We build touring art installations. The next one needs a life-size, white, standing humanoid robot figure that our crew can re-pose between venues.

1. Look: white outer surfaces with a dark body showing between them. Hips and knees should look open and mechanical.
2. Standing height 1,850 mm, within 20 mm.
3. No power on site. Neck, shoulders, elbows, wrists, fingers, hips and knees are posed by hand and stay put. One person sets the upper body without tools; two may set the legs.
4. Each hip and knee holds 50 N m. Either arm stays level with a 0.1 kg prop in the hand.
5. It can be seated on a chair: hips bend at least 70 degrees, knees at least 85.
6. It stands with nothing fixed to floor or wall. Upright with both feet down, it must not tip on a 10 degree slope. Anything on the floor besides its own feet fits within 350 x 450 mm. One foot must be free to stand on the floor or a low step.
7. On show, on a level floor, a leg joint that a visitor loosens must not bring the figure down.
8. Complete mass no more than 35 kg, for two people to carry.
9. Damaged white parts can be replaced on site, one at a time, with hand tools.
10. Indoor use, in reach of visitors.
11. Three figures a year. Works cost aim: 9,000 euros each, with all tooling paid from the first year's three.
12. The maker is a prop and prototype shop with woodworking, vacuum forming, composites, welding, machining, sheet cutting, several kinds of 3D printing and a paint booth. It can buy castings, mouldings, plating, springs and standard hardware.

**Design reasoning**

**Two kinds of joint**

The legs must hold 50 N m. A level arm with the prop asks far less: an estimated 5.3 N m at the shoulder, 1.8 at the elbow and 0.23 at the wrist. The legs are set seldom, by two people, so they can lock in steps. The arms must stop at any angle without tools, so they rub. My first mass budget is 26 kg: 18 for the figure and 8 for the stand.

**Steel bones in a printed body**

The legs could be load-bearing printed parts. At 25 MPa, a solid printed post for 50 N m needs a section modulus of 2,000 mm³, so it is 27 mm thick. That spoils the open knee, and plastic creeps under a load that stands for months. Metal carries the load instead, and the white panels carry none.

Each shin and thigh is a 25 x 2 mild steel tube. At its cross-pin hole the section modulus is about 560 mm³, so 50 N m gives 90 MPa. A wider hole in the right shin, where the stand's rod is bolted on, raises that to about 110. Between the limbs, only 12 mm rods cross the gap, 63 mm from each hinge axis to the limb's end. A plain rod sees 50,000 / 170 = 295 MPa, and about 320 at its tapped cross hole, which lies along the neutral axis. Mild steel would yield, so the rods are hardened and tempered 42CrMo4, pressed into reamed bores and secured by cross screws.

Two weldments, bolted together at the waist, carry the trunk: the hip bridge, and a spine tube with a box-section shoulder bar and neck tube.

**Teeth at hips and knees**

A plain friction clamp 45 mm across, rubbing at 20 mm radius with a coefficient of 0.15, needs 50 / (0.020 x 0.15) = 16.7 kN. No wing nut on an M8 bolt gives that, and a spanner does so only by taking a class 8.8 bolt to its limit of about 17 kN. Face teeth carry 2.5 kN sideways at the same radius. Their 60 degree form then pushes the halves apart with 1.4 kN, or 1.0 kN with friction counted. There are 36 teeth, so a leg sets in 10 degree steps.

Two turns of the nut let a coil spring part the halves by 2.5 mm. The teeth overlap by 2 mm, so they clear, while a steel bush keeps the halves in line. Six clamp halves and two guard halves share one body, milled from free-cutting brass and chromed. Twenty-four a year do not pay for a casting die.

**A standing leg that cannot fold**

Hardened 6 mm pins in arc grooves end the travel: knee 0 to 95 degrees, hip -15 to 80. That range seats the figure, but on show it would let the standing leg collapse. In the right knee and hip, a guard screw with a long dog therefore replaces one pin and stops the bend at 20 and 30 degrees. Backing it off by 8.5 mm restores the full range for a chair.

**A plate under one foot**

A plate under both feet at the full 350 x 450 mm, 8 mm thick, weighs 9.9 kg and puts the free foot on a platform. I put a 290 x 385 x 8 plate under the right foot only; it weighs 7.0 kg. The left foot stands on rubber pads on the floor or a step, and must always be down: the plate alone gives only 5 degrees toward that side.

A 120 mm pin welded to the plate enters the right shin tube, so the figure lifts off. I size its 18 mm stub for 75 N m, one and a half times a knee's load: 75,000 / 573 = 131 MPa, in S355. A bent rod behind the calf stops the figure turning or lifting off.

**Arms that hold, but give way to a push**

Each arm joint has two axes. A stem turns in a brass sleeve between two fibre rings. Its flat tongue swings in a slotted ball between two fibre discs and two steel cheeks. Three disc springs in series press each stack. At the shoulder they are pressed in by about 1 mm, so 0.1 mm of wear costs only about a tenth of the force. At the shoulder they give 1,520 N. With a friction coefficient of 0.3:

- Shoulder: nearly 12 N m in swing; 2 x 0.3 x 1,520 N x 10.2 mm = 9.3 N m in lift.
- Elbow: 4.3 and 3.3 N m.
- Wrist: 0.86 and 0.63 N m.

All exceed what the level arm asks. They are also low enough for the arm to give way to a push at the wrist. With the arm straight, 11.7 / 0.503 = 23 N across it at the wrist moves the shoulder. Tipping takes about 41 N m, which is 27 N at shoulder height. At the elbow the arm needs 11.7 / 0.248 = 47 N, but about 33 N there tip the figure first. A push on the trunk, a pull along the arm, or one on an arm raised overhead can tip it too.

The bolt's force runs through cheeks, discs and tongue, never through resin, which would creep and lose the setting. Finger joints are braked by squeezed O-rings, and the head by a sprung nut over an acetal washer.

**Fifty-one white shapes, three figures a year**

The skin has 56 panels in 51 shapes. The whole year's cost aim is 27,000 euros, or 530 per shape if nothing else were bought, so injection moulds are out. Vacuum forming also needs 51 formers, and its sheet has no screw pads. Printing needs no tooling.

Most panels are resin, for crisp edges and fine grooves. Six on the belly, lower back and pelvis, among them the 258 mm tall abdomen panel, are filament-printed PETG. All are sanded and painted.

Most panels are 3 mm thick and stand 1.5 mm off a black printed core. M4 screws draw their pads onto threaded inserts. In PETG the inserts are melted in; in resin they are bonded onto a ledge. The resin cores of limbs and head are printed in two sections. Where two pegs join them, one socket is round and the other a slot, so shrinkage between the pegs does not jam the seam.

**No wiring**

The figure has no motors, lamps or leads. Two empty corrugated hoses run from the waist to the hips, for the look of machinery only.

**Building and repair**

1. Weld frame, shins and stand; paint them.
2. Glue the leg cores round their tubes and press in the rods and clamp halves. The halves of the foot covers go on last, from the sides.
3. Lower the right shin onto its pin, then join knees and hips, each nut tightened to 6 N m.
4. Bolt the spine over the waist pin; close pelvis and chest round the frame.
5. Set the arm joints on the bench as cartridges. One screw holds each in its seat.
6. Screw the neck rings to the chest, then fit the head and the remaining panels. The crown panel covers the way to the neck nut.

**Check against the brief**

1. Look: met. White panels stand over black cores that show in the gaps, and bare rods and clamps bridge the hips and knees.
2. Height: met, 1,848 mm.
3. Hand posing: every axis moves by hand, and the legs need a 13 mm spanner and a helper to hold the trunk. Staying put is to be tested, since in the upper body it rests on the assumed friction.
4. 50 N m at hip and knee: to be tested. Rods and tubes have margin: about 320 MPa against a yield of about 900, and 110 against 235. A wing nut would be the weak spot: 3 N m on it gives about 1.9 kN, which is only what the teeth and an estimated 0.9 kN from sideways roll ask together. The clamps therefore have long hex nuts, which at 6 N m give 3.8 kN, twice that. Level arm: to be tested, since it rests on the assumed friction.
5. Seating: met. Hips lock at 80 degrees and knees at 90, with the guard screws backed off.
6. Floor space and free foot: met, 290 x 385 mm, but a step's height must suit the 10 degree teeth, for example 51 or 90 mm. Slope: to be tested. The nearest tipping edge is an estimated 142 mm from a centre of mass 692 mm up, so 11.6 degrees.
7. Loosened leg: to be tested with a nut slackened. With guards in and arms low, the centre of mass stays an estimated 36 mm inside the pads. Raised arms use up part of that. A nut that is unscrewed right off lets the joint come apart, and a visitor could do that to a wing nut by hand. The long hex nuts, which also cover the bolt ends, take a spanner: tightened to 6 N m, one needs about 4.5 N m to start, and 4.5 / 0.013 = 350 N across its flats is more than fingers give. One that the crew leaves loose can still be spun off, and nothing else prevents that. This stays open: a removable stop on each bolt must keep its nut on, and is not in the model yet. All four are also tightened with the spanner before each show.
8. Mass: to be weighed. The pieces add up to about 29.5 kg, over my budget but under 35.
9. Replaceable white parts: met. The glued calf cores would trap a foot cover made in one piece, so each is split down the middle and its halves come off sideways. Glued neck rings could not be changed either, so two long screws into the chest hold them, reached with the head off; the upper ring is changed together with the head's stop pin. The thigh bands need the knee opened and the lower thigh shells taken off first. The other panels unscrew with one hex key; the hands are held by a bolt and pins.
10. Indoor use: met with paint, plating and plain bearings. Reach of visitors: missed as drawn, since finger joints can pinch, a finger bears only about 20 N, and a push on the trunk or upper arm, or a pull along an arm, can tip the figure. Soft, close-fitting white gloves must bridge the finger gaps and hold in broken pieces. The finger roots are 16.4 mm thick and 17.4 mm apart, so two layers must fit in 1 mm; whether gloves that thin keep skin out of the joints, and whether the fingers still stay curled, has to be tested. A safety line from the shoulder bar to a point overhead must catch the figure, since ballast up to 35 kg raises the 27 N that tip it only to 33; its slack and strength have to be worked out, and the buyer, who wants a figure that stands unfixed, has still to be asked whether a line is acceptable and each venue can offer the point. The model below has neither line nor gloves, and both must be in before the figure meets visitors.
11. Cost: not costed. Printing without tooling, stock tube, shared clamp bodies and bought hardware serve it, but material, bought parts, plating and shop hours must be added up against the 9,000 euros before release.

design.py (build123d, millimetres) builds the pieces and their assembly, and ends with product, the parts list, where each made piece names the folder of its shop programs. Part 1 of 4:

FILE: design.py
"""Life-size poseable humanoid figure: a steel skeleton with toothed leg clamps, black printed cores and white screwed panels.

It faces -y and its own left is +x. Handed pieces are drawn for the left side and mirrored. All axes are set by hand.
"""

import math
from collections import defaultdict, namedtuple
from functools import cache
from itertools import pairwise

from build123d import *


# ---------------------------------------------------------------- skeleton
KNEE_Z, HIP_Z = 495, 879
THIGH_X, LEG_Y = 83, 4  # the thigh rods
SHOULDER_X, SHOULDER_Y, SHOULDER_Z = 205, 20, 1492
UPPER_ARM_L, FOREARM_L, PALM_L = 248, 255, 84
NECK_LEAN = 10
LEFT, RIGHT = 1, -1
SIDE = {LEFT: "left", RIGHT: "right"}

# Ranges in degrees, from standing straight with the arms hanging
RANGE = {"knee": (0, 95), "hip": (-15, 80), "neck": (-90, 90), "swing": (-45, 150), "lift": (0, 65), "swivel": (-90, 90),
         "elbow": (0, 100), "wrist turn": (-90, 90), "wrist bend": (-30, 30), "finger": (0, 80)}
# On its stand, guard screws end the standing leg's travel here: knee and hip bear 50 and 26 N m at most, and the centre of mass stays
# 36 mm or more inside the pads. They are backed off only to seat the figure
GUARDED = {"knee": 20, "hip": 30}
AXIS_NAMES = {"swing": "shoulder swing", "lift": "shoulder lift", "swivel": "arm swivel"}
POSE = {RIGHT: {"swing": 13, "lift": 7, "swivel": 69, "elbow": 40, "wrist turn": -49, "wrist bend": 5},
        LEFT: {"swing": 1, "lift": 6, "swivel": 5, "elbow": 17, "wrist turn": 20, "wrist bend": 8}}
FINGER_POSE = {RIGHT: ((2, 4), (27, 16, 22), (24, 12, 16), (17, 18, 22), (12, 18, 25)),  # thumb first
               LEFT: ((9, 8), (2, 46, 30), (16, 18, 28), (25, 26, 20), (18, 28, 25))}
HEAD_TURN = -3
STANCE = {LEFT: 3, RIGHT: 0}  # the free leg stands out from the hip
TOE_OUT = {LEFT: 1, RIGHT: 5}

# ---------------------------------------------------------------- panels and their screws
SHELL, CORE_GAP, CORE_WALL, RIB = 3, 1.5, 2.2, 1.8
CORE = SHELL + CORE_GAP  # depths under the white skin
ROOM = CORE + CORE_WALL
SEAM, GROOVE_W, GROOVE_DEEP, CORNER_R = 0.8, 1.2, 0.7, 2.5
SEAT_D, SEAT_DEEP, PAD_D, PAD_DEEP = 8.6, 0.6, 9.4, 3.9
# M4 inserts are drawn as set, at the size of their hole. In PETG their knurl melts into its wall; in resin they are bonded down onto a ledge
BOSS_D, BOSS_L, INSERT_D, INSERT_L, INSERT_LEDGE_D, MELT_ROOM = 11, 8, 5, 6, 4.2, 1.5
PANEL_SCREW_L, PAINT = 10, 0.04
CLEAR = {4: 4.5, 5: 5.5, 6: 6.6, 8: 9, 10: 11}  # ISO 273 medium
LEAD_IN, PRINT_PLAY, WELD_PLAY, FAR = 0.5, 0.3, 0.25, 400

# ---------------------------------------------------------------- stand
# The figure is lowered onto the foot pin, which carries it (75 N m: 130 MPa in its stub). The calf rod keeps it from turning and lifting off.
# On both feet it stands a slope of 11 degrees. The plate alone gives 5 degrees toward the free leg, so the free foot is always left on the floor or on a step.
BASE_W, BASE_L, BASE_R, BASE_AT = 290, 385, 3, (-106, 4)
BASE_T = 8
PLATE_T, FLOOR_PAD_D, PAD_H, PAD_INSET, SOLE_PAD_D, SOLE_PAD_H = 6, 20, 1, 11, 20, 8
BASE_TOP = PAD_H + BASE_T
FOOT_PIN_L, FOOT_STUB_D, WELD_BEVEL = 120, 18, 3
SOLE_W, SOLE_FRONT, SOLE_BACK, SOLE_R, SOLE_HOLE_D, SOLE_PADS = 56, -100, 40, 24, 21.5, (27, -28, -85)
CALF_ROD_Y, CALF_ROD_Z, CALF_ROD_END, CALF_ROD_R = 97, 250, 30, 24
# Until its two screws are tight the rod floats by 5 mm in both bores, whose play takes 1.5 degrees of error in its bend
CALF_BORE, CALF_FLOAT, CALF_MOUTH_Y, CALF_SCREW_IN, CALF_WAY_D = 12.6, 5, 70, 7, 24
CALF_STUB_D, CALF_STUB_TIP, CALF_BOLT, CALF_BOLT_L, CALF_THREAD, CALF_HOLE = 10, -9, 5, 16, 14, 18

# ---------------------------------------------------------------- leg clamps, rods and tubes
# At 50 N m a rod of hardened and tempered bar bears 320 MPa, and the teeth pull 1.0 kN in the bolt. The 21 N m of roll on one leg add 0.9 kN:
# 6 N m on the nut give 3.8 kN, twice both. Slackened, a clamp still runs on 9.6 mm of its bush (98 MPa at that roll) and tilts 0.1 mm, where the crests clear by 0.5.
HUB_D, HUB_W, HUB_CHAMFER, HUB_RING_R, HUB_RING_W, HUB_RING_DEEP = 45, 20, 1, 16.5, 3, 0.5
TEETH, TOOTH_ANGLE, TOOTH_CREST, TOOTH_RING_D, CUP_DEEP = 36, 60, 1, 35, 1.4  # face teeth
ROD_BACK, LUG_W, LUG_MOUTH, LUG_HEEL, LUG_STEP, LUG_R, LUG_BACK_R, LUG_BORE_L = 26, 18, 33, 7, 1.5, 3, 6, 22
BUSH_BORE, BUSH_BORE_L, BUSH_PLAY, BUSH_ID, BUSH_L, BOLT_SQUARE = 14, 15, 0.04, 11.4, 29.5, 8.5  # for the square neck of DIN 603 M8
STOP_R, STOP_PIN_D, STOP_PIN_L, STOP_DEEP, STOP_GROOVE_W, STOP_GROOVE_DEEP, STOP_FROM = 13, 6, 24, 14, 6.3, 10.5, 45
STOP_REAMED_D, STOP_PILOT_D, STOP_PILOT_DEEP = 5.97, 5.8, 15  # press fit of the ISO 8734 pin
STOP_TO = STOP_FROM + RANGE["knee"][1] - RANGE["knee"][0]
STOP_HOLES = {"knee": -STOP_TO - RANGE["knee"][0], "hip": RANGE["hip"][1] - STOP_TO}
GUARD_HOLES = {"knee": -STOP_FROM - GUARDED["knee"], "hip": GUARDED["hip"] - STOP_TO}
GUARD_D, GUARD_L, GUARD_DOG_L, GUARD_KEY, GUARD_TRAVEL = 8, 21, 8.5, 4, 8.5
SPRING_OD, SPRING_WIRE, SPRING_FREE, SPRING_COILS = 11, 1.2, 43, 7
SPRING_L = 2 * BUSH_BORE_L
CLAMP_BOLT_L, CLAMP_BOLT_THREAD, CLAMP_LIFT = 60, 22, 2.5
CLAMP_NUT_FLATS, CLAMP_NUT_L = 13, 24  # DIN 6334 M8: it takes a spanner, and covers the bolt's end
# The ground rods are pressed into reamed bores, where they have no play and hold 35 N m of twist or more; the cross screws secure them
ROD_D, ROD_CHAMFER, ROD_PILOT_D, LUG_BORE, SOCKET_BORE = 12, 1, 11.8, 11.97, 11.98
ROD_SCREW_IN, ROD_SCREW, ROD_SCREW_L = 9, 5, 12
LIMB_GAP = 63  # from a clamp's axis to the end of the limb
FLANGE_D, FLANGE_T, SOCKET_D, SOCKET_H, SOCKET_BORE_L, SOCKET_FLAT, SOCKET_SPOT_D = 54, 3, 22, 20, 40, 9.7, 10
SPIGOT_D, SPIGOT_L, CROSS_PIN_D, CROSS_PIN_L, CROSS_PIN_IN = 20.7, 40, 5, 40, 30
CROSS_PIN_WAY = 6.2  # passes the ISO 8752 pin as bought, 5.6 across
ROD_L = LUG_BORE_L + LIMB_GAP - LUG_MOUTH - SOCKET_H + SOCKET_BORE_L
ROD_HOLES = (LUG_BORE_L - ROD_SCREW_IN, ROD_L - SOCKET_BORE_L + ROD_SCREW_IN)
TUBE_D, TUBE_WALL, WEB = 25, 2, 4
SHIN_TOP, THIGH_BOTTOM, THIGH_TOP = KNEE_Z - LIMB_GAP, KNEE_Z + LIMB_GAP, HIP_Z - LIMB_GAP
SHIN_TUBE_L, THIGH_TUBE_L = SHIN_TOP - BASE_TOP - PLATE_T, THIGH_TOP - THIGH_BOTTOM

# ---------------------------------------------------------------- leg skin
# Rows: z, x from, x to, y front, y back, y of the widest line, fullness in front and behind (2 is an ellipse)
FOOT = ((2, -49, 49, -178, 62, -110, 3.0, 2.5), (28, -48, 48, -177, 64, -108, 3.0, 2.5), (44, -47, 47, -171, 64, -100, 3.0, 2.5),
        (54, -44, 44, -150, 63, -75, 2.8, 2.6), (64, -43, 43, -118, 62, -45, 2.6, 2.6), (77, -41, 41, -86, 60, -22, 2.4, 2.5),
        (98, -37, 37, -60, 50, -12, 2.3, 2.3), (112, -35, 35, -54, 37, -10, 2.2, 2.2), (130, -35, 35, -54, 33, -10, 2.2, 2.2))
SHIN = ((108, -35, 35, -54, 32, -10, 2.2, 2.2), (195, -38, 38, -55, 46, -10, 2.2, 2.6), (265, -44, 44, -57, 63, -7, 2.2, 2.8),
        (330, -49, 49, -60, 72, -6, 2.2, 2.8), (378, -50, 50, -61, 65, -7, 2.2, 2.6), (440, -47, 47, -59, 39, -10, 2.2, 2.1))
THIGH = ((544, -70, 59, -70, 58, -4, 2.2, 2.3), (630, -72, 66, -75, 62, -3, 2.2, 2.4), (710, -73, 71, -77, 67, -2, 2.3, 2.5),
         (790, -75, 76, -80, 74, 0, 2.3, 2.5), (862, -77, 80, -81, 80, 2, 2.2, 2.3))
ANKLE_Z, ANKLE_DECK, FOOT_RIBS, FOOT_RIB_Z = 120, 8, (-75, 22), 42
# Outlines run from point to point; a list of points is one smooth curve
FOOT_COVER = ((-200, 18), (-130, 13), (-60, 13), (22, 22), (36, 88), [(10, 87), (-20, 92), (-48, 102), (-75, 106)], (-200, 106))
FOOT_PLATES = ((-88, 1), (-139, 0))  # y where each plate of the instep steps down, and how proud the next one stands
FOOT_PROUD, FOOT_LINE_Z = 2, 60
TOE_SPRING = ((-200, 0), (-50, 0), (-200, 19))
SHIN_SHELL_Z, SHIN_SEAM_Z = 120, 274
SHIN_EDGE = ((-FAR, 100), (-2, 100), [(-2, 270), (2, 370), (12, 450)], (-FAR, 450))
SHIN_GROOVE_ANGLE, SHIN_GROOVE_Z, SHIN_CREASE_Z = 50, 306, 264
THIGH_SHELL_Z, THIGH_BAND, THIGH_LINE_Z = 552, (655, 712), 700
THIGH_SEAM, THIGH_TONGUE, THIGH_REAR_SEAM = -68, (-25, 61), 190  # degrees from the front, outward positive
THIGH_RIM = ((-90, 500), (95, 500), (95, 857), [(70, 845), (40, 833), (0, 827), (-90, 825)])
THIGH_RIM_TILT = 4
KNEE_SCOOP = ((12, 540), [(24, 572), (45, 594), (95, 612)], (95, 540))  # room for the calf

# ---------------------------------------------------------------- frame
SLEEVE_SEAT, SLEEVE_SEAT_D = 1, 22.25
BRIDGE_Z = HIP_Z + LIMB_GAP - SOCKET_H + SOCKET_BORE_L - SLEEVE_SEAT
BRIDGE_X, BRIDGE_Y, BRIDGE_R = (-80, 115), (-13, 38), 8
WAIST_PIN_L, WAIST_BOLT_Z, WAIST_BOLT_L, WAIST_HOLE_D, BELLY_PIN_Z = 100, 986, 35, 6.4, 1070
BAR_W, BAR_H, BAR_R, BAR_SEAT, VENT_D = 30, 20, 3, 2, 4
SPINE_L = SHOULDER_Z - BAR_H / 2 - BRIDGE_Z - PLATE_T
SHOULDER_SOCKET_D, SHOULDER_SOCKET_L, SHOULDER_FLOOR, HUB_PLAY = 40, 62, 5, 0.1

# ---------------------------------------------------------------- pelvis and trunk
PELVIS_W, PELVIS_Z, PELVIS_DEEP, PELVIS_R, PELVIS_EDGE = 250, (903, 992), 57, 36, 9
CROTCH_Z, CROTCH_X, CROTCH_R, PELVIS_SPLIT, PELVIS_BORDER = 928, 74, 40, 29, 11
WAIST_W, WAIST_DEEP, WAIST_R = 200, 84, 30
POST_X, POST_Z, POST_D = 28, 948, 14
LUG_WINDOW = (28, -35, 13, 921)  # width, y from and to, top
HOSE_D, HOSE_ROOT_D, HOSE_ID, HOSE_PITCH = 15.8, 13.4, 12, 5
HOSE_R, HOSE_AT, HOSE_LEAN, HOSE_START, HOSE_EYE = 51, (91, -7, 948), 15, -14, 10  # the last three in degrees
HOSES, HOSE_SWEEP = {LEFT: "Hose", RIGHT: "Long hose"}, {LEFT: 149, RIGHT: 203}  # each runs from the waist round to its hip post
TORSO = ((1000, -146, 146, -119, 106, 10, 2.3, 3.4), (1030, -156, 156, -128, 111, 10, 2.3, 3.6), (1065, -159, 159, -130, 112, 10, 2.3, 3.6),
         (1140, -154, 154, -132, 111, 14, 2.3, 3.7), (1240, -153, 153, -132, 112, 14, 2.3, 3.7), (1310, -158, 158, -133, 113, 10, 2.7, 3.4),
         (1385, -162, 162, -132, 113, 8, 2.8, 3.0), (1425, -166, 166, -125, 112, 10, 2.6, 2.7), (1462, -186, 186, -113, 108, 15, 2.15, 2.3),
         (1497, -208, 208, -96, 101, 18, 2.05, 2.1), (1526, -206, 206, -77, 89, 20, 2.0, 2.0), (1547, -184, 184, -66, 80, 25, 1.95, 2.1),
         (1564, -140, 140, -57, 72, 26, 1.8, 2.1), (1574, -88, 88, -53, 67, 20, 1.8, 2.1), (1587, -63, 63, -51, 63, 14, 1.9, 2.1),
         (1608, -53, 53, -53, 57, 6, 2.0, 2.0))
TORSO_Z, TORSO_SPLIT_Z, TORSO_WALL, RIM_W, RIM_T, SPINE_HUB = 1008, 1305, 2.6, 12, 3, (33, 65)
SHOULDER_BLOCK_X, SHOULDER_LIP_X, BALL_GAP, CUP_FLARE, GLUE_GAP, CHEST_BOND = 149, 189, 2, 20, 0.1, 0.14
CHEST_PEGS = ((0, -122), (0, 102))  # on the belly's rim, between the halves of the chest
ARCH_RIB_X, ARCH_RIB_Z = (13, 30, 76), (1266, TORSO_SPLIT_Z)  # ribs in the gap under the chest
STERNUM_GAP, CHEST_SEAM_Z, CHEST_VIEW = 10, 1385, 60
CHEST = ((5, 1310), [(43, 1302), (81, 1277), (118, 1251), (150, 1237), (180, 1231)], (180, 1500), [(148, 1507), (117, 1513), (63, 1508), (5, 1504)])
CHEST_EDGE = ((-200, 1200), (44, 1200), [(53, 1232), (77, 1301), (92, 1362), (70, 1409), (38, 1458), (21, 1506), (16, 1530)], (-200, 1530))
COLLAR = ((5, 1506), [(63, 1511), (115, 1519), (149, 1516)], (149, 1600), (5, 1600))
NECKLINE = ((1535, 96, 62), (1610, 141, 112))  # z, half width and half depth of the flared opening
NECKLINE_Y, CAP_X = 9, 152
CAP = ((-21, 1434), [(-31, 1470), (-28, 1498), (-12, 1524), (20, 1538), (52, 1524), (66, 1498), (69, 1470), (62, 1440)],
       (68, 1440), (84, 1490), (100, 1590), (-66, 1590), (-57, 1508), [(-45, 1467), (-27, 1434)])
ABDOMEN = ((-61, 1034), (61, 1034), [(60, 1142), (51, 1211), (42, 1260), (26, 1284), (0, 1292), (-26, 1284), (-42, 1260), (-51, 1211), (-60, 1142), (-61, 1034)])
ABDOMEN_SIDE = ((64, 1020), (94, 1020), (122, 1054), (180, 1056), (180, 1222), [(150, 1229), (118, 1240), (83, 1264), (56, 1289)],
                (48, 1287), [(52, 1227), (63, 1142), (64, 1020)])
ABDOMEN_SIDE_Y, LUMBAR_W, LUMBAR_Z = -28, 116, (1034, 1306)
FLANK = ((-18, 1062), (FAR, 1062), (FAR, 1306), (48, 1306), (37, 1272), (6, 1254), (4, 1236), (-12, 1200))
FLANK_SEAM_Z = 1190
BACK_EDGE = ((50, 1312), (FAR, 1312), (FAR, 1600), (22, 1600), (22, 1520), (58, 1440))

# ---------------------------------------------------------------- neck and head; neck heights run along its axis from the shoulder bar
NECK_TUBE_TOP, NECK_DECK, NECK_RING_D, NECK_RING_T, NECK_LIP = 80, 91, 94, 3, 3
NECK_SCREW_X, NECK_SCREW_L, NECK_SCREW_DEEP = 32, 40, 4.5  # two M4 screws hold both rings to the chest
SLEEVE_D, SLEEVE_WALL, SLEEVE_H = 84, 2, 32
SLEEVE_HOLES, SLEEVE_HOLE_D, SLEEVE_SLOT_ANGLE, SLEEVE_SLOT, SLEEVE_PITCH = 6, 2, 74, (11, 2), 4.5
THRUST_D, THRUST_T, HEAD_FLOOR = 50, 1, 10
HEAD_BASE = NECK_DECK + 2 * NECK_RING_T + SLEEVE_H + THRUST_T
NECK_D, NECK_STUB, NECK_COLLAR, NECK_THREAD_L, NECK_RELIEF, NECK_STOP_R = 20, 12, 4, 16, (6.2, 2.5), 32
NECK_STOP_DEEP, NECK_PIN_D, NECK_PIN_L = 5, 4, 40
NECK_JOURNAL_TOP = HEAD_BASE + HEAD_FLOOR - 1 - NECK_TUBE_TOP
HEAD = ((1594, -55, 55, -56, 60, 4, 2.0, 2.2), (1606, -55, 55, -66, 60, 4, 1.8, 2.2), (1614, -55, 55, -98, 60, 2, 1.6, 2.2),
        (1628, -55, 55, -110, 60, -6, 1.7, 2.2), (1650, -57, 57, -116, 59, -20, 2.1, 2.3), (1688, -62, 62, -119, 60, -32, 2.7, 2.4),
        (1728, -64, 64, -118, 60, -38, 2.9, 2.3), (1765, -62, 62, -119, 55, -40, 2.7, 2.0), (1796, -57, 57, -115, 46, -38, 2.4, 2.0),
        (1820, -49, 49, -100, 35, -33, 2.2, 2.1), (1836, -35, 35, -76, 17, -30, 2.0, 2.0), (1845, -20, 20, -55, -4, -30, 2.0, 2.0),
        (1848, -5, 5, -36, -24, -30, 2.0, 2.0))
# Features of the face: x, z, half width, reach upward and downward, rise
FEATURES = ((0, 1687, 7.5, 26, 7, 17), (0, 1728, 8, 24, 22, 5), (10, 1686, 5.5, 8, 4.5, 6), (28, 1748, 22, 20, 10, 4), (38, 1702, 17, 11, 22, 3),
            (0, 1666, 20, 12, 16, 2), (6, 1660, 13, 5.5, 2.4, 3.2), (0, 1650, 17, 2.8, 5.5, 6), (0, 1626, 16, 11, 10, 4))
EYE = ((14, 1723), [(20, 1730), (29, 1733), (38, 1731), (44, 1726)], [(36, 1720), (25, 1719), (14, 1723)])
MASK = ((-FAR, 1609), (-96, 1611), [(-80, 1621), (-68, 1638), (-62, 1664), (-66, 1705), (-75, 1740), (-83, 1776), (-93, 1798), (-106, 1813), (-120, 1824)], (-FAR, 1824))
MASK_LINES = (((46, 1799), (26, 1770), (8, 1737), (9, 1722), (16, 1709), (25, 1700), (66, 1702)), ((42, 1698), (43, 1672), (39, 1630)),
              ((17, 1671), (41, 1673)), ((45, 1673), (66, 1677)))
MOUTH, MASK_DIMPLES, DIMPLE_D, JAW_LINE_Z = ((-19, 1655), (0, 1656), (19, 1655)), ((45, 1786), (36, 1797)), 4, 1672
CROWN = ((-116, 1834), (-85, 1801), (-77, 1803), [(-45, 1821), (0, 1816), (70, 1780)], (70, 1870), (-116, 1870))
CROWN_LINE_Y, FACE_LINE_W = -66, 1.1
SKULL = ((-61, 1741), [(-69, 1775), (-77, 1802)], [(-45, 1820), (0, 1815), (70, 1779)], (70, 1672), (-4, 1661), (-12, 1741))
JAW = ((-64, 1636), (-7, 1660), (-15, 1730), (-69, 1730), [(-63, 1705), (-59, 1664), (-64, 1636)])
EAR_AT, EAR_D, EAR_T, EAR_EDGE, EAR_DISH, EAR_GAP = (64, -29, 1742), 66, 8, 2, (46, 20, 1.5), 3
CROWN_HOLE_D = 44  # for the socket wrench on the neck nut

# ---------------------------------------------------------------- arms
# A stem turns in a sleeve between two fibre rings, which a lock nut squeezes through a keyed washer and three disc springs in series.
# A cross pin in the sleeve's slot ends the turn. This cartridge is set on the bench, and one screw holds it in its parent.
# The stem's tongue lies in the slotted ball of the next link, between fibre discs and two keyed steel cheeks on a bolt with the same springs.
# The level arm with 0.1 kg asks 5.3, 1.8 and 0.23 N m of shoulder, elbow and wrist. At a friction of 0.3 the rings hold 11.7, 4.3 and 0.86 N m
# and the discs 9.3, 3.3 and 0.63 N m; the springs are pressed in by 1.0, 0.66 and 0.45 mm. 23 N at the wrist move the arm, and 41 N tip the figure.
Stem = namedtuple("Stem", "ball eye tongue bolt bolt_l cheek head_way nut_way collar journal square sleeve sleeve_l flat screw screw_l screw_at pin pin_l pin_at")
SHOULDER = Stem(ball=29, eye=15, tongue=8, bolt=10, bolt_l=35, cheek=4, head_way=17, nut_way=25, collar=7, journal=20, square=12,
                sleeve=34, sleeve_l=32, flat=0, screw=5, screw_l=8, screw_at=23, pin=5, pin_l=24, pin_at=10)
ELBOW = Stem(ball=26, eye=13, tongue=6, bolt=6, bolt_l=25, cheek=3, head_way=11, nut_way=17, collar=6, journal=16, square=8,
             sleeve=30, sleeve_l=26, flat=1, screw=4, screw_l=PANEL_SCREW_L, screw_at=17, pin=4, pin_l=20, pin_at=8)
WRIST = Stem(ball=18, eye=8, tongue=4, bolt=4, bolt_l=20, cheek=2, head_way=10, nut_way=12, collar=5, journal=10, square=5,
             sleeve=22, sleeve_l=20, flat=0.8, screw=4, screw_l=PANEL_SCREW_L, screw_at=13, pin=3, pin_l=12, pin_at=6)
DISC_T, BRAKE_T, WEAR, SPRING_STACK, STEM_GAP, STUD_OVER, TIP_GAP = 1, 2, 0.6, 3, 1, 2, 1
STEM_PLAY, EYE_PLAY, SQUARE_PLAY, SQUARE_CORNERS, CUP_GAP, SCREW_WAY_D = 0.1, 0.1, 0.1, 1.35, 0.9, 10  # the corners in sides of the square
TAIL_W, TAIL_L = 0.8, 1.5  # of a cheek, in radii of the eye
FORK = {SHOULDER: (90 - RANGE["lift"][1], 90 - RANGE["lift"][0]), ELBOW: RANGE["elbow"], WRIST: RANGE["wrist bend"]}  # the tongue's lean in its ball
SHOULDER_HUB_X = SHOULDER_X - SHOULDER.ball - STEM_GAP - SHOULDER.collar - BRAKE_T
BAR_L = 2 * (SHOULDER_HUB_X - SHOULDER_SOCKET_L + BAR_SEAT)
UPPER_ARM = ((-240, -35, 35, -38, 38, 0, 2.1, 2.1), (-150, -36, 36, -39, 39, 0, 2.1, 2.1), (-60, -36, 36, -39, 39, 0, 2.1, 2.1),
             (36, -34, 34, -37, 37, 0, 2.1, 2.1))
FOREARM = ((-248, -22, 22, -23, 23, 0, 2.0, 2.0), (-200, -25, 25, -27, 27, 0, 2.0, 2.0), (-130, -32, 32, -35, 34, 0, 2.0, 2.0),
           (-65, -35, 35, -39, 35, 0, 2.0, 2.0), (4, -33, 33, -35, 33, 0, 2.0, 2.0))
ARM_SHELL = ((-45, -180), [(0, -199), (25, -210), (45, -223)], (45, 28), [(33, 26), (20, 16), (0, -10), (-11, -26), (-22, -45), (-45, -84)])
ARM_CORE = ((-45, -260), (45, -260), (45, -5), (-8, -5), (-8, -32), (-45, -92))
ARM_TAPER = ((-221, 21.5), (-212, 26), (-160, 42))  # z and radius toward the elbow
# Hollows of the arm cores as (radius, z), with ends steep enough to print without support
ARM_ROOM = ((0, -195), (9, -195), (9, -185), (23, -165), (23, -88), (0, -54))
FOREARM_ROOM = ((0, -215), (6, -215), (6, -205), (12, -190), (20, -130), (22, -82), (0, -48))
ARM_SEAM, ARM_REAR_LINE_Z = 66, -165
ARM_LINES = (((-3, 0), (-3, -177), (-34, -170)), ((-5, -72), (-28, -81)), ((-5, -107), (-28, -96)))
FOREARM_SEAM, FOREARM_GROOVE, CUFF_Z, FOREARM_END, FOREARM_CORE_END = 60, (-28, -202, 0), -204, -240, -243
FOREARM_SHELL = ((-50, FOREARM_END), (50, FOREARM_END), (50, -10), [(10, -14), (-18, -26), (-50, -62)])
FOREARM_NECK = ((-18, 15), (-30, 24), (-66, 42))  # z and radius under the elbow ball

# ---------------------------------------------------------------- hands; the palm faces -x and the thumb is in front
PALM = ((-98, -10, 9, -35, 35, 0, 6.0, 6.0), (-78, -11, 10, -37, 37, 0, 5.0, 5.0), (-52, -15, 13, -38, 36, 0, 3.0, 3.0),
        (-30, -16, 15, -31, 29, 0, 2.4, 2.4), (-10, -16, 16, -19, 19, 0, 2.0, 2.0))
Bone = namedtuple("Bone", "length root end")  # radii at its two ends
# The fingers are for show: each bears about 20 N, not a hand's full force
BONES = {"Finger root": Bone(30, 8.2, 7.8), "Little finger root": Bone(22, 8.2, 7.8), "Finger middle": Bone(24, 7.8, 7.3), "Finger tip": Bone(24, 7.3, 6),
         "Thumb root": Bone(29, 9, 8.5), "Thumb tip": Bone(26, 8.5, 7.4)}
FINGER_PITCH, FINGER_EYE, FINGER_TONGUE, FINGER_PIN_D, FINGER_PIN_L, KNUCKLE_OVER, FINGER_PLAY = 17.4, 4.5, 6, 2, 14, 0.2, 0.25
KNUCKLE_SLANT, FINGER_NOTCH, WRIST_LINE_Z = 6, 1.6, -19
KNUCKLE_ROD_L, FINGER_PIN_HOLE = 70, 1.98  # one rod carries the four fingers; it and the pins are a light press in reamed holes, and push out again
# An O-ring in the tongue's flank, squeezed by a fifth, brakes each finger joint with about 0.07 N m
RING_BORE, RING_CORD, RING_SEAT_D, RING_SEAT_DEEP, TONGUE_PLAY, FINGER_EYE_D = 4, 1.5, 7.1, 0.95, 0.15, 2.2
FINGER = ("Finger root", "Finger middle", "Finger tip")
DIGITS = {"thumb": ("Thumb root", "Thumb tip"), "index": FINGER, "middle": FINGER, "ring": FINGER, "little": ("Little finger root", *FINGER[1:])}
THUMB_AT, THUMB_TURN = (-17, -30, -56), (-7, 16, 15)
THUMB_BALL = (((-12, -25, -41), 11), ((-5, -15, -27), 11), ((0, -6, -18), 9))  # centres and radii toward the wrist
THUMB_ROOM = ((10, 2), (-10, 2), (-10, 12), (-40, 12), (-40, -60), (10, -60))

# ---------------------------------------------------------------- where the two sections of each resin core are glued
CORE_SEAM = {"Foot": Plane.XZ.offset(60), "Shin": Plane.XY.offset(SHIN_SEAM_Z), "Thigh": Plane.XY.offset(700), "Head": Plane.XY.offset(1729),
             "Arm": Plane.XY.offset(-108), "Forearm": Plane.XY.offset(-100)}
SEAM_SPIGOT_D, SEAM_SPIGOT_L = {"Arm": 54, "Forearm": 50}, 10  # no tube runs through these two
SEAM_PEGS = {"Foot": ((-36.5, 22), (36.5, 22)), "Shin": ((-26, 0), (26, 0)), "Thigh": ((-45, 0), (45, 0)), "Head": ((0, -107), (0, 49)),
             **{name: ((0, -d / 2),) for name, d in SEAM_SPIGOT_D.items()}}
PEG_D, PEG_L, PEG_BOSS_D, PEG_BOSS_L = 7, 5, 11, 7
PEG_FLOAT = 0.6  # of two pegs, one locates in a round socket and one clocks in a slot, this much longer each way for shrinkage

# ---------------------------------------------------------------- standard parts
CAP_HEAD = {4: (7, 3), 5: (8.5, 4), 6: (10, 5), 10: (16, 8)}  # ISO 4762: head, key
LOCK_NUT = {4: (7, 3.2, 5), 6: (10, 5.2, 7), 8: (13, 6.8, 9.2), 10: (16, 8.4, 11.4)}  # ISO 10511: flats, hexagon height, height
WASHER = (8.4, 16, 1.6)  # ISO 7089 M8
LARGE_WASHER = (8.4, 24, 2)  # ISO 7093 M8
DiscSpring = namedtuple("DiscSpring", "series bore outside thick high newtons")  # DIN 2093, as fitted
DISC_SPRING = {4: DiscSpring("A", 4.2, 8, 0.4, 0.45, 210), 6: DiscSpring("A", 6.2, 12.5, 0.7, 0.78, 660), 10: DiscSpring("A", 10.2, 20, 1.1, 1.21, 1520)}
NECK_SPRING = DiscSpring("C", 8.2, 16, 0.4, 0.52, 154)  # brakes the head with 1 N m
SPRING_PIN_KN = {3: 6.32, 4: 11.24, 5: 17.54}  # ISO 8752, double shear
PITCH = {4: 0.7, 5: 0.8, 6: 1, 8: 1.25, 10: 1.5}
CLAMP_SLACK = 360 * CLAMP_LIFT / PITCH[8]  # degrees of the clamp nut that part the teeth
GUARD_OFF = 360 * GUARD_TRAVEL / PITCH[GUARD_D]

UP, DOWN = (Align.CENTER, Align.CENTER, Align.MIN), (Align.CENTER, Align.CENTER, Align.MAX)


# ---------------------------------------------------------------- where the panel screws are: rays from inside a form out through its skin
def around(angle, *heights):
    return [((0, 0, z), (math.sin(math.radians(angle)), -math.cos(math.radians(angle)), 0)) for z in heights]


def in_front(*places):
    return [((x, 0, z), (0, -1, 0)) for x, z in places]


def behind(*places):
    return [((x, 0, z), (0, 1, 0)) for x, z in places]


def at_side(*places, side=LEFT):
    return [((0, y, z), (side, 0, 0)) for y, z in places]


def on_top(*places):
    return [((x, y, 0), (0, 0, 1)) for x, y in places]


def both(rays):
    return rays + [((-x, y, z), (-u, v, w)) for (x, y, z), (u, v, w) in rays]


Panel = namedtuple("Panel", "form way screws")  # way: where it comes from
PANELS = {
    "Foot cover": Panel(FOOT, (1, 0, 0), at_side((10, 34), (-96, 29))),
    "Shin upper shell": Panel(SHIN, (0, -1, 0.6), both(around(32, 318))),
    "Shin lower shell": Panel(SHIN, (0, -1, 0), both(around(22, 258))),
    "Thigh band": Panel(THIGH, (0, 0, -1), around(135, 684) + around(-140, 684)),
    "Thigh front shell": Panel(THIGH, (0.37, -0.93, 0), around(-61, 809, 720) + around(103, 809, 720)),
    "Thigh rear shell": Panel(THIGH, (-0.37, 0.93, 0), around(140, 805, 726) + around(-130, 805, 726)),
    "Thigh inner shell": Panel(THIGH, (-1, 0.2, 0), around(-35, 644, 565) + around(-150, 636)),
    "Thigh outer shell": Panel(THIGH, (0.86, 0.5, 0), around(68, 644, 565) + around(155, 636)),
    "Abdomen panel": Panel(TORSO, (0, -1, 0), both(in_front((32, 1258), (53, 1143), (54, 1043)))),
    "Lumbar panel": Panel(TORSO, (0, 1, 0), both(behind((48, 1294), (48, 1046)))),
    "Abdomen side panel": Panel(TORSO, (0.6, -0.8, 0), in_front((57, 1279), (77, 1029)) + at_side((-38, 1220), (-40, 1066))),
    "Flank lower panel": Panel(TORSO, (0.7, 0.7, 0), at_side((8, 1085), (62, 1072), (62, 1086)) + behind((75, 1178))),
    "Flank upper panel": Panel(TORSO, (0.7, 0.7, 0), at_side((58, 1286)) + behind((75, 1202))),
    "Chest lower panel": Panel(TORSO, (0.7, -0.7, 0), in_front((14, 1376), (14, 1321)) + at_side((4, 1356), (-34, 1248))),
    "Chest upper panel": Panel(TORSO, (0.6, -0.8, 0.1), in_front((15, 1397), (18, 1494), (141, 1497)) + at_side((-16, 1395))),
    "Collar panel": Panel(TORSO, (0, -0.6, 0.8), in_front((14, 1528), (139, 1526)) + on_top((127, 4))),
    "Back lower panel": Panel(TORSO, (0.3, 0.95, 0), behind((16, 1348), (128, 1348))),
    "Back upper panel": Panel(TORSO, (0.3, 0.8, 0.5), behind((72, 1397), (16, 1520), (134, 1510))),
    "Shoulder cap": Panel(TORSO, (0.5, 0, 0.85), at_side((-39, 1470), (75, 1480)) + on_top((184, 8), (162, 26))),
    "Face mask": Panel(HEAD, (0, -1, 0), both(at_side((-76, 1716)))),
    "Crown panel": Panel(HEAD, (0, 0, 1), both(on_top((16, 8)))),
    "Skull panel": Panel(HEAD, (1, 0.1, 0), at_side((-57, 1778), (3, 1671)) + behind((16, 1760))),
    "Jaw panel": Panel(HEAD, (1, 0, 0), at_side((-54, 1648), (-20, 1698), (-57, 1710))),
    "Arm front shell": Panel(UPPER_ARM, (-0.41, -0.91, 0), around(-20, -90, -161) + around(-90, -130)),
    "Arm rear shell": Panel(UPPER_ARM, (0.41, 0.91, 0), around(78, -148) + around(104, -156) + around(190, -84, -155)),
    "Forearm outer shell": Panel(FOREARM, (0.5, 0.87, 0), around(85, -35, -188) + around(222, -125)),
    "Forearm inner shell": Panel(FOREARM, (-0.5, -0.87, 0), around(-12, -53) + around(0, -194)),
}
# These panels are drawn as they stand in the printer: turned by so much about x, y and z from their place on the figure
PANEL_LEAN = {"Face mask": (-30, 0, 0), "Foot cover": (-69, 0, 0), "Arm front shell": (-35, 25, -35), "Arm rear shell": (29, -33, 4),
              "Forearm outer shell": (-30, -24, 50), "Forearm inner shell": (-35, -22, 27), "Lumbar panel": (0, -90, 0),
              "Abdomen side panel": (0, 0, 16), "Chest lower panel": (-84, -18, 20)}
PELVIS_SCREWS = ((-56, 951), (56, 951))


# ---------------------------------------------------------------- sculpted forms
def eased(rows, step):
    """Rows at even steps along the surface, on curves that pass through the given rows without overshoot."""
    spans = [math.hypot(b[0] - a[0], max(abs(v - u) for u, v in zip(a[1:5], b[1:5]))) for a, b in pairwise(rows)]
    rates = [[(v - u) / h for u, v in zip(a, b)] for (a, b), h in zip(pairwise(rows), spans)]
    slopes = [rates[0], *([2 * p * q / (p + q) if p * q > 0 else 0 for p, q in zip(a, b)] for a, b in pairwise(rates)), rates[-1]]
    count, out = max(round(sum(spans) / step), 12), []
    for i in range(count + 1):
        s, k = i * sum(spans) / count, 0
        while k < len(spans) - 1 and s > spans[k]:
            s, k = s - spans[k], k + 1
        t, h = s / spans[k], spans[k]
        out.append([(1 + 2 * t) * (1 - t) ** 2 * a + t * (1 - t) ** 2 * h * p + t * t * (3 - 2 * t) * b + t * t * (t - 1) * h * q
                    for a, b, p, q in zip(rows[k], rows[k + 1], slopes[k], slopes[k + 1])])
    for _ in range(2):
        out = [out[0], *([(p + 2 * q + r) / 4 for p, q, r in zip(*three)] for three in zip(out, out[1:], out[2:])), out[-1]]
    return out


def ring(row, angles):
    """Points round one row; angles count from the front toward +x."""
    z, x0, x1, front, back, widest, n_front, n_back = row
    points = []
    for angle in angles:
        s, c = math.sin(math.radians(angle)), math.cos(math.radians(angle))
        depth, n = (widest - front, n_front) if c > 0 else (back - widest, n_back)
        size = (abs(s) ** n + abs(c) ** n) ** (-1 / n)
        points.append(Vector((x0 + x1) / 2 + (x1 - x0) / 2 * s * size, widest - depth * c * size, z))
    return points


def lofted(rings, within=0.04):
    wall = Face.make_surface_from_array_of_points([[*points, points[0]] for points in rings], tol=within, min_deg=3, max_deg=3)
    return Solid(Shell([wall, *(Face(Wire([rim])) for rim in wall.edges() if rim.is_closed)]))


@cache
def form(rows, inset=0):
    """The smooth solid through the rows, or the one that lies inset under its skin."""
    step, count = {TORSO: (10, 48), HEAD: (7, 36), FOOT: (6, 40), PALM: (7, 40)}.get(rows, (20, 24))
    rings = [ring(row, [180 + 360 * k / count for k in range(count)]) for row in eased(rows, step)]
    moved = []
    for i, points in enumerate(rings):
        below, above = rings[max(i - 1, 0)], rings[min(i + 1, len(rings) - 1)]
        moved.append([p - (points[(k + 1) % count] - points[k - 1]).cross(above[k] - below[k]).normalized() * inset for k, p in enumerate(points)])
    for end in (0, -1):
        level = sum(p.Z for p in moved[end]) / count
        moved[end] = [Vector(p.X, p.Y, level) for p in moved[end]]
    return lofted(moved)


@cache
def face_form():
    """The head with nose, brows, cheeks, lips and chin raised from its front."""
    def rise(p):
        return sum(high * math.exp(-((p.X - at) / wide) ** 2 - ((p.Z - z) / (above if p.Z > z else below)) ** 2)
                   for x, z, wide, above, below, high in FEATURES for at in {x, -x}) * min(max((EAR_AT[1] - p.Y) / 60, 0), 1) ** 2

    angles = [360 * k / 64 - 45 * math.sin(2 * math.pi * k / 64) for k in range(-32, 32)]  # closest together at the nose
    return lofted([[p - Vector(0, rise(p), 0) for p in ring(row, angles)] for row in eased(HEAD, 2.5)], within=0.1)


def outline(points, corner=0):
    edges, last = [], points[0]
    for item in (*points[1:], points[0]):
        if isinstance(item, list):
            edges.append(Edge.make_spline([Vector(p) for p in (last, *item)]))
        elif item != last:
            edges.append(Edge.make_line(last, item))
        last = item[-1] if isinstance(item, list) else item
    shape = Face(Wire(edges))
    return shape.fillet_2d(corner, shape.vertices()) if corner else shape


def seen_from(angle, points, start=0, corner=0):
    """All that lies within an outline as seen from that angle (0: x and z from the front; 90: y and z from the left), from start outward."""
    s, c = math.sin(math.radians(angle)), math.cos(math.radians(angle))
    view = Plane((0, 0, 0), x_dir=(c, s, 0), z_dir=(s, -c, 0)).offset(start)
    return Solid.extrude(view * outline(points, corner), view.z_dir * (FAR - start))


def block(x=(-FAR, FAR), y=(-FAR, FAR), z=(-FAR, 5 * FAR)):
    return Solid.make_box(x[1] - x[0], y[1] - y[0], z[1] - z[0], Plane((x[0], y[0], z[0])))


def sector(start, end, z=(-FAR, 3 * FAR), gap=SEAM / 2):
    """The slice round a limb between two angles, each of its flanks set back by gap."""
    def toward(angle, far):
        return Vector(0, -far, 0).rotate(Axis.Z, angle)

    apex = toward((start + end) / 2, gap / math.sin(math.radians(end - start) / 2)) + Vector(0, 0, z[0])
    rim = [apex + toward(start + (end - start) * k / 4, FAR) for k in range(5)]
    return Solid.extrude(Face(Wire.make_polygon(rim if end - start == 180 else [apex, *rim])), (0, 0, z[1] - z[0]))


def rod(plane, d, start, end):
    return Solid.make_cylinder(d / 2, end - start, plane.offset(start))


def turned(points):
    """A solid of revolution about z from (radius, z) points."""
    return Solid.revolve(Face(Wire.make_polygon([(r, 0, z) for r, z in points])), 360, Axis.Z)


def other_hand(spot):
    return Plane((-spot.origin.X, spot.origin.Y, spot.origin.Z), z_dir=(-spot.z_dir.X, spot.z_dir.Y, spot.z_dir.Z))


def on_skin(rows, rays):
    """A plane where each ray leaves a form, its z pointing outward."""
    wall, found = form(rows).faces().filter_by(GeomType.BSPLINE)[0], []
    for origin, way in rays:
        point, normal = max(wall.find_intersection_points(Axis(origin, way)), key=lambda hit: hit[0].dot(Vector(way)))
        found.append(Plane(point, z_dir=normal * math.copysign(1, normal.dot(Vector(way)))))
    return found


@cache
def spots(panel):
    return on_skin(PANELS[panel].form, PANELS[panel].screws)


def spots_of(*panels, side=LEFT):
    return [spot if side == LEFT else other_hand(spot) for panel in panels for spot in spots(panel)]


# ---------------------------------------------------------------- features that many pieces share; each works on the part being built
def keep(*regions):
    for region in regions:
        add(region, mode=Mode.INTERSECT)


def remove(*tools):
    add([lump for tool in tools for lump in tool.solids()], mode=Mode.SUBTRACT)


def skin(rows, *regions):
    """The white shell of a form, within the regions."""
    add(form(rows))
    keep(*regions)
    remove(form(rows, SHELL))


def square_cut_skin(rows, *regions, less=()):
    """As skin, with every edge square to the surface where an outline crosses it at a slant."""
    patch = form(rows).faces().filter_by(GeomType.BSPLINE)[0]
    for region in regions:
        patch = Shell((patch & region).faces())
    for region in less:
        patch = Shell((patch - region).faces())
    add(Solid.thicken(patch, -SHELL))


def grooves(floor, *blades):
    for blade in blades:
        remove(blade - floor)


def blade_at(angle, low, high):
    return block((-GROOVE_W / 2, GROOVE_W / 2), (-FAR, 0), (low, high)).rotate(Axis.Z, angle)


def level_blade(z, y=(-FAR, FAR)):
    return block(y=y, z=(z - GROOVE_W, z))


def stroke(points, wide=FACE_LINE_W, start=-EAR_AT[1]):
    """A thin blade along a line drawn on the front of a form."""
    ways = [(Vector(b) - Vector(a)).normalized() for a, b in pairwise(points)]
    sides = [(a + b).rotate(Axis.Z, 90) * (wide / 2 / (1 + a.dot(b))) for a, b in zip([ways[0], *ways], [*ways, ways[-1]])]
    rim = [Vector(p) + s for p, s in zip(points, sides)] + [Vector(p) - s for p, s in zip(points, sides)][::-1]
    return seen_from(0, [(p.X, p.Y) for p in rim], start)


def screw_seats(places):
    """A pad inside, a flat seat outside and a clearance hole for each screw."""
    add([rod(spot, PAD_D, -PAD_DEEP, -SHELL / 2 - SEAT_DEEP) for spot in places])
    seat = turned(((0, -CORE), (CLEAR[4] / 2, -CORE), (CLEAR[4] / 2, -SEAT_DEEP), (SEAT_D / 2, -SEAT_DEEP), (SEAT_D / 2, CORE), (0, CORE)))
    remove(*(spot * seat for spot in places))


def panel_place(name, side=LEFT):
    x, y, z = PANEL_LEAN.get(name, (0, 0, 0))
    return Rot(x, side * y, side * z).inverse()


def finish_panel(name):
    """Cuts the screw seats, and brings the panel to its own axes."""
    screw_seats(spots(name))
    if name in PANEL_LEAN:
        add(panel_place(name).inverse() * solid(), mode=Mode.REPLACE)


def insert_bosses(places, glue_gap=0):
    """A hole with a lead-in for each insert: with a ledge where it is bonded, and blind where it is melted in."""
    r, floor = (INSERT_D + glue_gap) / 2, -PAD_DEEP - INSERT_L - (0 if glue_gap else MELT_ROOM)
    end = floor + INSERT_L - BOSS_L
    below = ((0, end), (INSERT_LEDGE_D / 2, end), (INSERT_LEDGE_D / 2, floor)) if glue_gap else ((0, floor),)
    hole = turned((*below, (r, floor), (r, -PAD_DEEP - PRINT_PLAY), (r + 2 * PRINT_PLAY, PRINT_PLAY - PAD_DEEP), (r + 2 * PRINT_PLAY, 0), (0, 0)))
    add([rod(spot, BOSS_D, end, -PAD_DEEP) for spot in places])
    remove(*(spot * hole for spot in places))


def pegs(seam, places, long=PEG_L):
    """Pegs that stand on a seam and locate what is glued onto it."""
    r = PEG_D / 2
    add([seam.location * Pos(at) * turned(((0, 0), (r, 0), (r, long - LEAD_IN), (r - LEAD_IN, long), (0, long))) for at in places])


def peg_rods(seam, places, d, start, end):
    return [seam.location * Pos(at) * rod(Plane.XY, d, start, end) for at in places]


def peg_slot(seam, places, wide, high):
    """An oblong round the first of two pegs, along the line between them."""
    way = Vector(places[1]) - Vector(places[0])
    with BuildPart(mode=Mode.PRIVATE) as slot:
        with BuildSketch(seam):
            with Locations(places[0]):
                SlotCenterToCenter(2 * PEG_FLOAT, wide, rotation=math.degrees(math.atan2(way.Y, way.X)))
        extrude(amount=high)
    return slot.part


def core_section(name, whole, which):
    """What lies on one side of a core's seam; the pegs, and a spigot if it has one, stand on the lower section."""
    seam, places = CORE_SEAM[name], SEAM_PEGS[name]
    with BuildPart() as piece:
        add(whole)
        if name not in SEAM_SPIGOT_D:
            add(peg_rods(seam, places, PEG_BOSS_D, -PEG_BOSS_L, PEG_BOSS_L))
        split(bisect_by=seam, keep=which)
        if name in SEAM_SPIGOT_D and which == Keep.TOP:
            remove(rod(seam, SEAM_SPIGOT_D[name] + 2 * GLUE_GAP, 0, SEAM_SPIGOT_L + GLUE_GAP))
        elif name in SEAM_SPIGOT_D:
            add(whole & rod(seam, SEAM_SPIGOT_D[name], 0, SEAM_SPIGOT_L))
        socket_d, socket_l = PEG_D + 2 * GLUE_GAP, PEG_L + LEAD_IN
        if which == Keep.TOP and len(places) == 2:
            add(peg_slot(seam, places, PEG_BOSS_D, PEG_BOSS_L))
            remove(peg_slot(seam, places, socket_d, socket_l), *peg_rods(seam, places[1:], socket_d, 0, socket_l))
        elif which == Keep.TOP:
            remove(*peg_rods(seam, places, socket_d, 0, socket_l))
        else:
            pegs(seam, places)
    return piece.part


def right_hand(left):
    with BuildPart() as piece:
        add(left)
        mirror(about=Plane.YZ, mode=Mode.REPLACE)
    return piece.part


# ---------------------------------------------------------------- stand
def leg_place(side):
    """The thigh rod's foot point, with the leg swung out about its hip."""
    hip = Pos(side * THIGH_X + HUB_W / 2, 0, HIP_Z)
    return hip * Rot(0, -side * STANCE[side], 0) * hip.inverse() * Pos(side * THIGH_X, LEG_Y, 0)


def foot_place(side):
    return leg_place(side) * Pos(-HUB_W, 0, 0) * Rot(0, 0, side * TOE_OUT[side])


def base_holes():
    """x, y and diameter of the holes that locate the foot pin and the calf sleeve for welding."""
    ankle = foot_place(RIGHT).position - Vector(BASE_AT)
    return [(ankle.X, ankle.Y, FOOT_STUB_D + WELD_PLAY), (ankle.X, ankle.Y + CALF_ROD_Y, SOCKET_D + WELD_PLAY)]


def make_base_plate():
    with BuildPart() as plate:
        with BuildSketch():
            RectangleRounded(BASE_W, BASE_L, BASE_R)
        extrude(amount=BASE_T)
        chamfer(plate.edges().group_by(Axis.Z)[-1], LEAD_IN)
        for x, y, d in base_holes():
            with Locations((x, y)):
                Hole(d / 2)
    return plate.part


def make_sole_plate():
    with BuildPart() as plate:
        with BuildSketch():
            with Locations((0, (SOLE_FRONT + SOLE_BACK) / 2)):
                RectangleRounded(SOLE_W, SOLE_BACK - SOLE_FRONT, SOLE_R)
            Circle(SOLE_HOLE_D / 2, mode=Mode.SUBTRACT)
        extrude(amount=PLATE_T)
    return plate.part

def make_foot_pin():
    """Its shoulder stands on the plate; the stub is welded from below, in its bevel."""
    with BuildPart() as pin:
        Cylinder(SPIGOT_D / 2, FOOT_PIN_L, align=UP)
        chamfer(pin.edges().sort_by(Axis.Z)[-1], 2 * LEAD_IN)
        Cylinder(FOOT_STUB_D / 2, BASE_T, align=DOWN)
        chamfer(pin.edges().sort_by(Axis.Z)[0], WELD_BEVEL)
    return pin.part


def make_calf_rod():
    high, reach = CALF_ROD_Z - BASE_TOP, CALF_ROD_Y - CALF_ROD_END
    with BuildPart() as stay:
        with BuildLine():
            FilletPolyline((0, 0, 0), (0, 0, high), (0, -reach, high), radius=CALF_ROD_R)
        with BuildSketch():
            Circle(ROD_D / 2)
        sweep()
        chamfer([rim for end in stay.faces().filter_by(GeomType.PLANE) for rim in end.edges()], LEAD_IN)
    return stay.part


def calf_bore(mouth, deep):
    """The loose bore for the calf rod, and the thread in its -x wall for the screw that pinches it."""
    with Locations((0, 0, mouth)):
        CounterSinkHole(CALF_BORE / 2, CALF_BORE / 2 + LEAD_IN, deep, 90)
    remove(rod(Plane((0, 0, mouth - CALF_SCREW_IN), z_dir=(-1, 0, 0)), ROD_SCREW, 0, SOCKET_D))


def make_calf_sleeve():
    with BuildPart() as sleeve:
        add(rod(Plane.XY, SOCKET_D, -BASE_T, SOCKET_BORE_L))
        chamfer(sleeve.edges().sort_by(Axis.Z)[-1], LEAD_IN)
        calf_bore(SOCKET_BORE_L, SOCKET_BORE_L + BASE_T)
    return sleeve.part


def make_calf_socket():
    """z runs backward from the shin tube's axis. The stub crosses the tube and is bolted from the front."""
    with BuildPart() as socket:
        add([rod(Plane.XY, SOCKET_D, TUBE_D / 2, CALF_MOUTH_Y), rod(Plane.XY, CALF_STUB_D, CALF_STUB_TIP, TUBE_D / 2)])
        rims = socket.edges().filter_by(GeomType.CIRCLE).sort_by(Axis.Z)
        chamfer([rims[0], rims[-1]], LEAD_IN)
        calf_bore(CALF_MOUTH_Y, CALF_MOUTH_Y - CALF_ROD_END + CALF_FLOAT)
        tip = Plane.XY.offset(CALF_STUB_TIP)
        remove(rod(tip, CALF_BOLT, 0, CALF_THREAD), rod(tip, CALF_BOLT - PITCH[CALF_BOLT], 0, CALF_HOLE))
    return socket.part


def rod_screw_hole(z):
    """A spot face and a clearance hole through the -x wall of a rod socket."""
    wall = Plane((0, 0, z), z_dir=(-1, 0, 0))
    remove(rod(wall, CLEAR[ROD_SCREW], 0, SOCKET_D), rod(wall, SOCKET_SPOT_D, SOCKET_FLAT, SOCKET_D))


def make_rod_sleeve():
    with BuildPart() as sleeve:
        Cylinder(SOCKET_D / 2, SOCKET_BORE_L, align=UP)
        Hole(SOCKET_BORE / 2)
        chamfer(sleeve.edges().group_by(Axis.Z)[-1], LEAD_IN)
        rod_screw_hole(SOCKET_BORE_L - ROD_SCREW_IN)
    return sleeve.part


# ---------------------------------------------------------------- hip and knee clamps
def clamp_outline():
    """The hub and its lug, which runs out from it on two tangents."""
    def tangent(corner, hand):
        return Vector(corner).normalized().rotate(Axis.Z, hand * math.degrees(math.acos(HUB_D / 2 / Vector(corner).length))) * (HUB_D / 2)

    corners = [(ROD_BACK - LUG_W / 2, -LUG_MOUTH), (ROD_BACK + LUG_W / 2, -LUG_MOUTH), (ROD_BACK + LUG_W / 2, -LUG_HEEL)]
    with BuildSketch(mode=Mode.PRIVATE) as shape:
        with BuildLine():
            lug = Polyline(tangent(corners[0], -1), *corners, tangent(corners[-1], 1))
            ThreePointArc(lug @ 1, (-HUB_D / 2, 0), lug @ 0)
        make_face()
        fillet(shape.vertices().filter_by(lambda v: math.hypot(v.X, v.Y) > HUB_D / 2 + 1), LUG_R)
    return shape.sketch


def tooth_flank(radius):
    """Half the width of a tooth gap in the pitch plane."""
    return radius * math.tan(math.radians(90 / TEETH))


def tooth_root(radius):
    """The depth of a tooth gap under the pitch plane: all flanks aim at the centre, so that two halves mesh."""
    return tooth_flank(radius) / math.tan(math.radians(TOOTH_ANGLE / 2))


@cache
def clamp_body():
    """The pitch plane of the teeth is z = 0. Two of these, face to face, make a hip or a knee."""
    with BuildPart() as half:
        with BuildSketch(Plane.XY.offset(-HUB_W)):
            Circle(HUB_D / 2)
        extrude(amount=HUB_W + TOOTH_CREST)
        chamfer(half.edges().sort_by(Axis.Z)[0], HUB_CHAMFER)
        with BuildSketch(Plane.XY.offset(-HUB_W)):
            Circle(HUB_RING_R + HUB_RING_W / 2)
            Circle(HUB_RING_R - HUB_RING_W / 2, mode=Mode.SUBTRACT)
        extrude(amount=HUB_RING_DEEP, mode=Mode.SUBTRACT)
        with BuildPart():
            extrude(clamp_outline(), amount=HUB_W, dir=(0, 0, -1))
            with BuildSketch(Plane.XZ):
                with Locations((0, -HUB_W / 2)):
                    RectangleRounded(2 * ROD_BACK + LUG_W, HUB_W - 2 * LUG_STEP, LUG_BACK_R)
            extrude(amount=HUB_D, both=True, mode=Mode.INTERSECT)
        with Locations((0, 0, -CUP_DEEP)):
            Cylinder(TOOTH_RING_D / 2, HUB_W, align=UP, mode=Mode.SUBTRACT)
        gap = Solid.make_loft([Wire.make_polygon([(r, 0, -tooth_root(r)), (r, 2 * tooth_flank(r), tooth_root(r)), (r, -2 * tooth_flank(r), tooth_root(r))])
                               for r in (TOOTH_RING_D / 2 - 1, HUB_D / 2 + 1)], ruled=True) & block(z=(-HUB_W, TOOTH_CREST + 0.05))
        with PolarLocations(0, TEETH, 90 / TEETH):
            remove(gap)
        with Locations((0, 0, -BUSH_BORE_L)):
            Cylinder(BUSH_BORE / 2, HUB_W, align=UP, mode=Mode.SUBTRACT)
        with Locations((0, 0, -CUP_DEEP)):
            Cone(BUSH_BORE / 2, BUSH_BORE / 2 + LEAD_IN, LEAD_IN, align=DOWN, mode=Mode.SUBTRACT)
        Box(BOLT_SQUARE, BOLT_SQUARE, 3 * HUB_W, mode=Mode.SUBTRACT)
        with BuildSketch():
            SlotArc(Edge.make_circle(STOP_R, start_angle=STOP_FROM, end_angle=STOP_TO), STOP_GROOVE_W)
        extrude(amount=-STOP_GROOVE_DEEP, mode=Mode.SUBTRACT)
        with Locations(Plane((ROD_BACK, -LUG_MOUTH, -HUB_W / 2), z_dir=(0, -1, 0))):
            CounterSinkHole(LUG_BORE / 2, LUG_BORE / 2 + LEAD_IN, LUG_BORE_L, 90)
        with Locations((ROD_BACK, ROD_SCREW_IN - LUG_MOUTH, -HUB_W / 2)):
            Cylinder(CLEAR[ROD_SCREW] / 2, HUB_W, align=DOWN, mode=Mode.SUBTRACT)
    return half.part


def on_stop_circle(angle, z=0):
    return Rot(0, 0, angle) * Pos(STOP_R, 0, z)


def make_clamp_half():
    with BuildPart() as half:
        add(clamp_body())
        with Locations(*map(on_stop_circle, STOP_HOLES.values())):
            Cylinder(STOP_PILOT_D / 2, STOP_PILOT_DEEP, align=DOWN, mode=Mode.SUBTRACT)
            Cylinder(STOP_REAMED_D / 2, STOP_DEEP, align=DOWN, mode=Mode.SUBTRACT)
    return half.part


def make_guard_half():
    """The inner half of the standing leg's clamps, tapped for a guard screw in place of the stop pin."""
    with BuildPart() as half:
        add(clamp_body())
        with Locations(*map(on_stop_circle, GUARD_HOLES.values())):
            Cylinder(GUARD_D / 2, HUB_W, align=DOWN, mode=Mode.SUBTRACT)
    return half.part


def make_guard_screw():
    """A set screw, its socket at z = 0, whose long dog runs in the stop groove of the other half."""
    with BuildPart() as screw:
        Cylinder(GUARD_D / 2, GUARD_L - GUARD_DOG_L, align=DOWN)
        chamfer(screw.edges().filter_by(GeomType.CIRCLE), LEAD_IN)
        Cylinder(STOP_PIN_D / 2, GUARD_L, align=DOWN)
        chamfer(screw.edges().sort_by(Axis.Z)[0], LEAD_IN)
        key_socket(0, GUARD_KEY, GUARD_KEY)
        Cylinder(GUARD_KEY / 2, 1.5 * GUARD_KEY, align=DOWN, mode=Mode.SUBTRACT)
    return screw.part


def make_clamp_bush():
    with BuildPart() as bush:
        Cylinder((BUSH_BORE - BUSH_PLAY) / 2, BUSH_L, align=UP)
        chamfer(bush.edges().filter_by(GeomType.CIRCLE), LEAD_IN)
        Hole(BUSH_ID / 2)
    return bush.part


def make_clamp_spring():
    return plain_ring(SPRING_OD - 2 * SPRING_WIRE, SPRING_OD, SPRING_L)


def make_leg_rod():
    with BuildPart() as bar:
        Cylinder(ROD_D / 2, ROD_L, align=UP)
        chamfer(bar.edges().filter_by(GeomType.CIRCLE), ROD_CHAMFER)
        with Locations(*((0, 0, z) for z in ROD_HOLES)):
            Cylinder(ROD_SCREW / 2, 2 * ROD_D, rotation=(0, 90, 0), mode=Mode.SUBTRACT)
    return bar.part


def make_leg_socket():
    """The flange stands on the limb's end at z = 0, and the spigot goes down into its tube."""
    with BuildPart() as socket:
        Cylinder(FLANGE_D / 2, FLANGE_T, align=UP)
        chamfer(socket.edges().sort_by(Axis.Z)[-1], LEAD_IN)
        Cylinder(SOCKET_D / 2, SOCKET_H, align=UP)
        Cylinder(SPIGOT_D / 2, SPIGOT_L, align=DOWN)
        rims = socket.edges().filter_by(GeomType.CIRCLE).sort_by(Axis.Z)
        chamfer([rims[0], rims[-1]], 2 * LEAD_IN)
        with Locations((0, 0, SOCKET_H)):
            CounterSinkHole(SOCKET_BORE / 2, SOCKET_BORE / 2 + LEAD_IN, SOCKET_BORE_L, 90)
        rod_screw_hole(SOCKET_H - ROD_SCREW_IN)
        with Locations((0, 0, -CROSS_PIN_IN)):
            Cylinder(CROSS_PIN_D / 2, FLANGE_D, rotation=(90, 0, 0), mode=Mode.SUBTRACT)
    return socket.part


def pinned_tube(length, *pins):
    with BuildPart() as tube:
        Cylinder(TUBE_D / 2, length, align=UP)
        Hole(TUBE_D / 2 - TUBE_WALL)
        with Locations(*((0, 0, z) for z in pins)):
            Cylinder(CROSS_PIN_D / 2, 2 * TUBE_D, rotation=(90, 0, 0), mode=Mode.SUBTRACT)
    return tube.part


def make_shin_tube():
    return pinned_tube(SHIN_TUBE_L, SHIN_TUBE_L - CROSS_PIN_IN)


def make_standing_shin_tube():
    across = Plane((0, 0, CALF_ROD_Z - BASE_TOP - PLATE_T), z_dir=(0, 1, 0))
    with BuildPart() as tube:
        add(make_shin_tube())
        remove(rod(across, CALF_STUB_D + HUB_PLAY, 0, TUBE_D), rod(across, CLEAR[CALF_BOLT], -TUBE_D, 0))
    return tube.part


def make_thigh_tube():
    return pinned_tube(THIGH_TUBE_L, CROSS_PIN_IN, THIGH_TUBE_L - CROSS_PIN_IN)


# ---------------------------------------------------------------- feet, shins and thighs, about the limb's tube with z from the floor
def foot_spots():
    return spots_of("Foot cover") + spots_of("Foot cover", side=RIGHT)
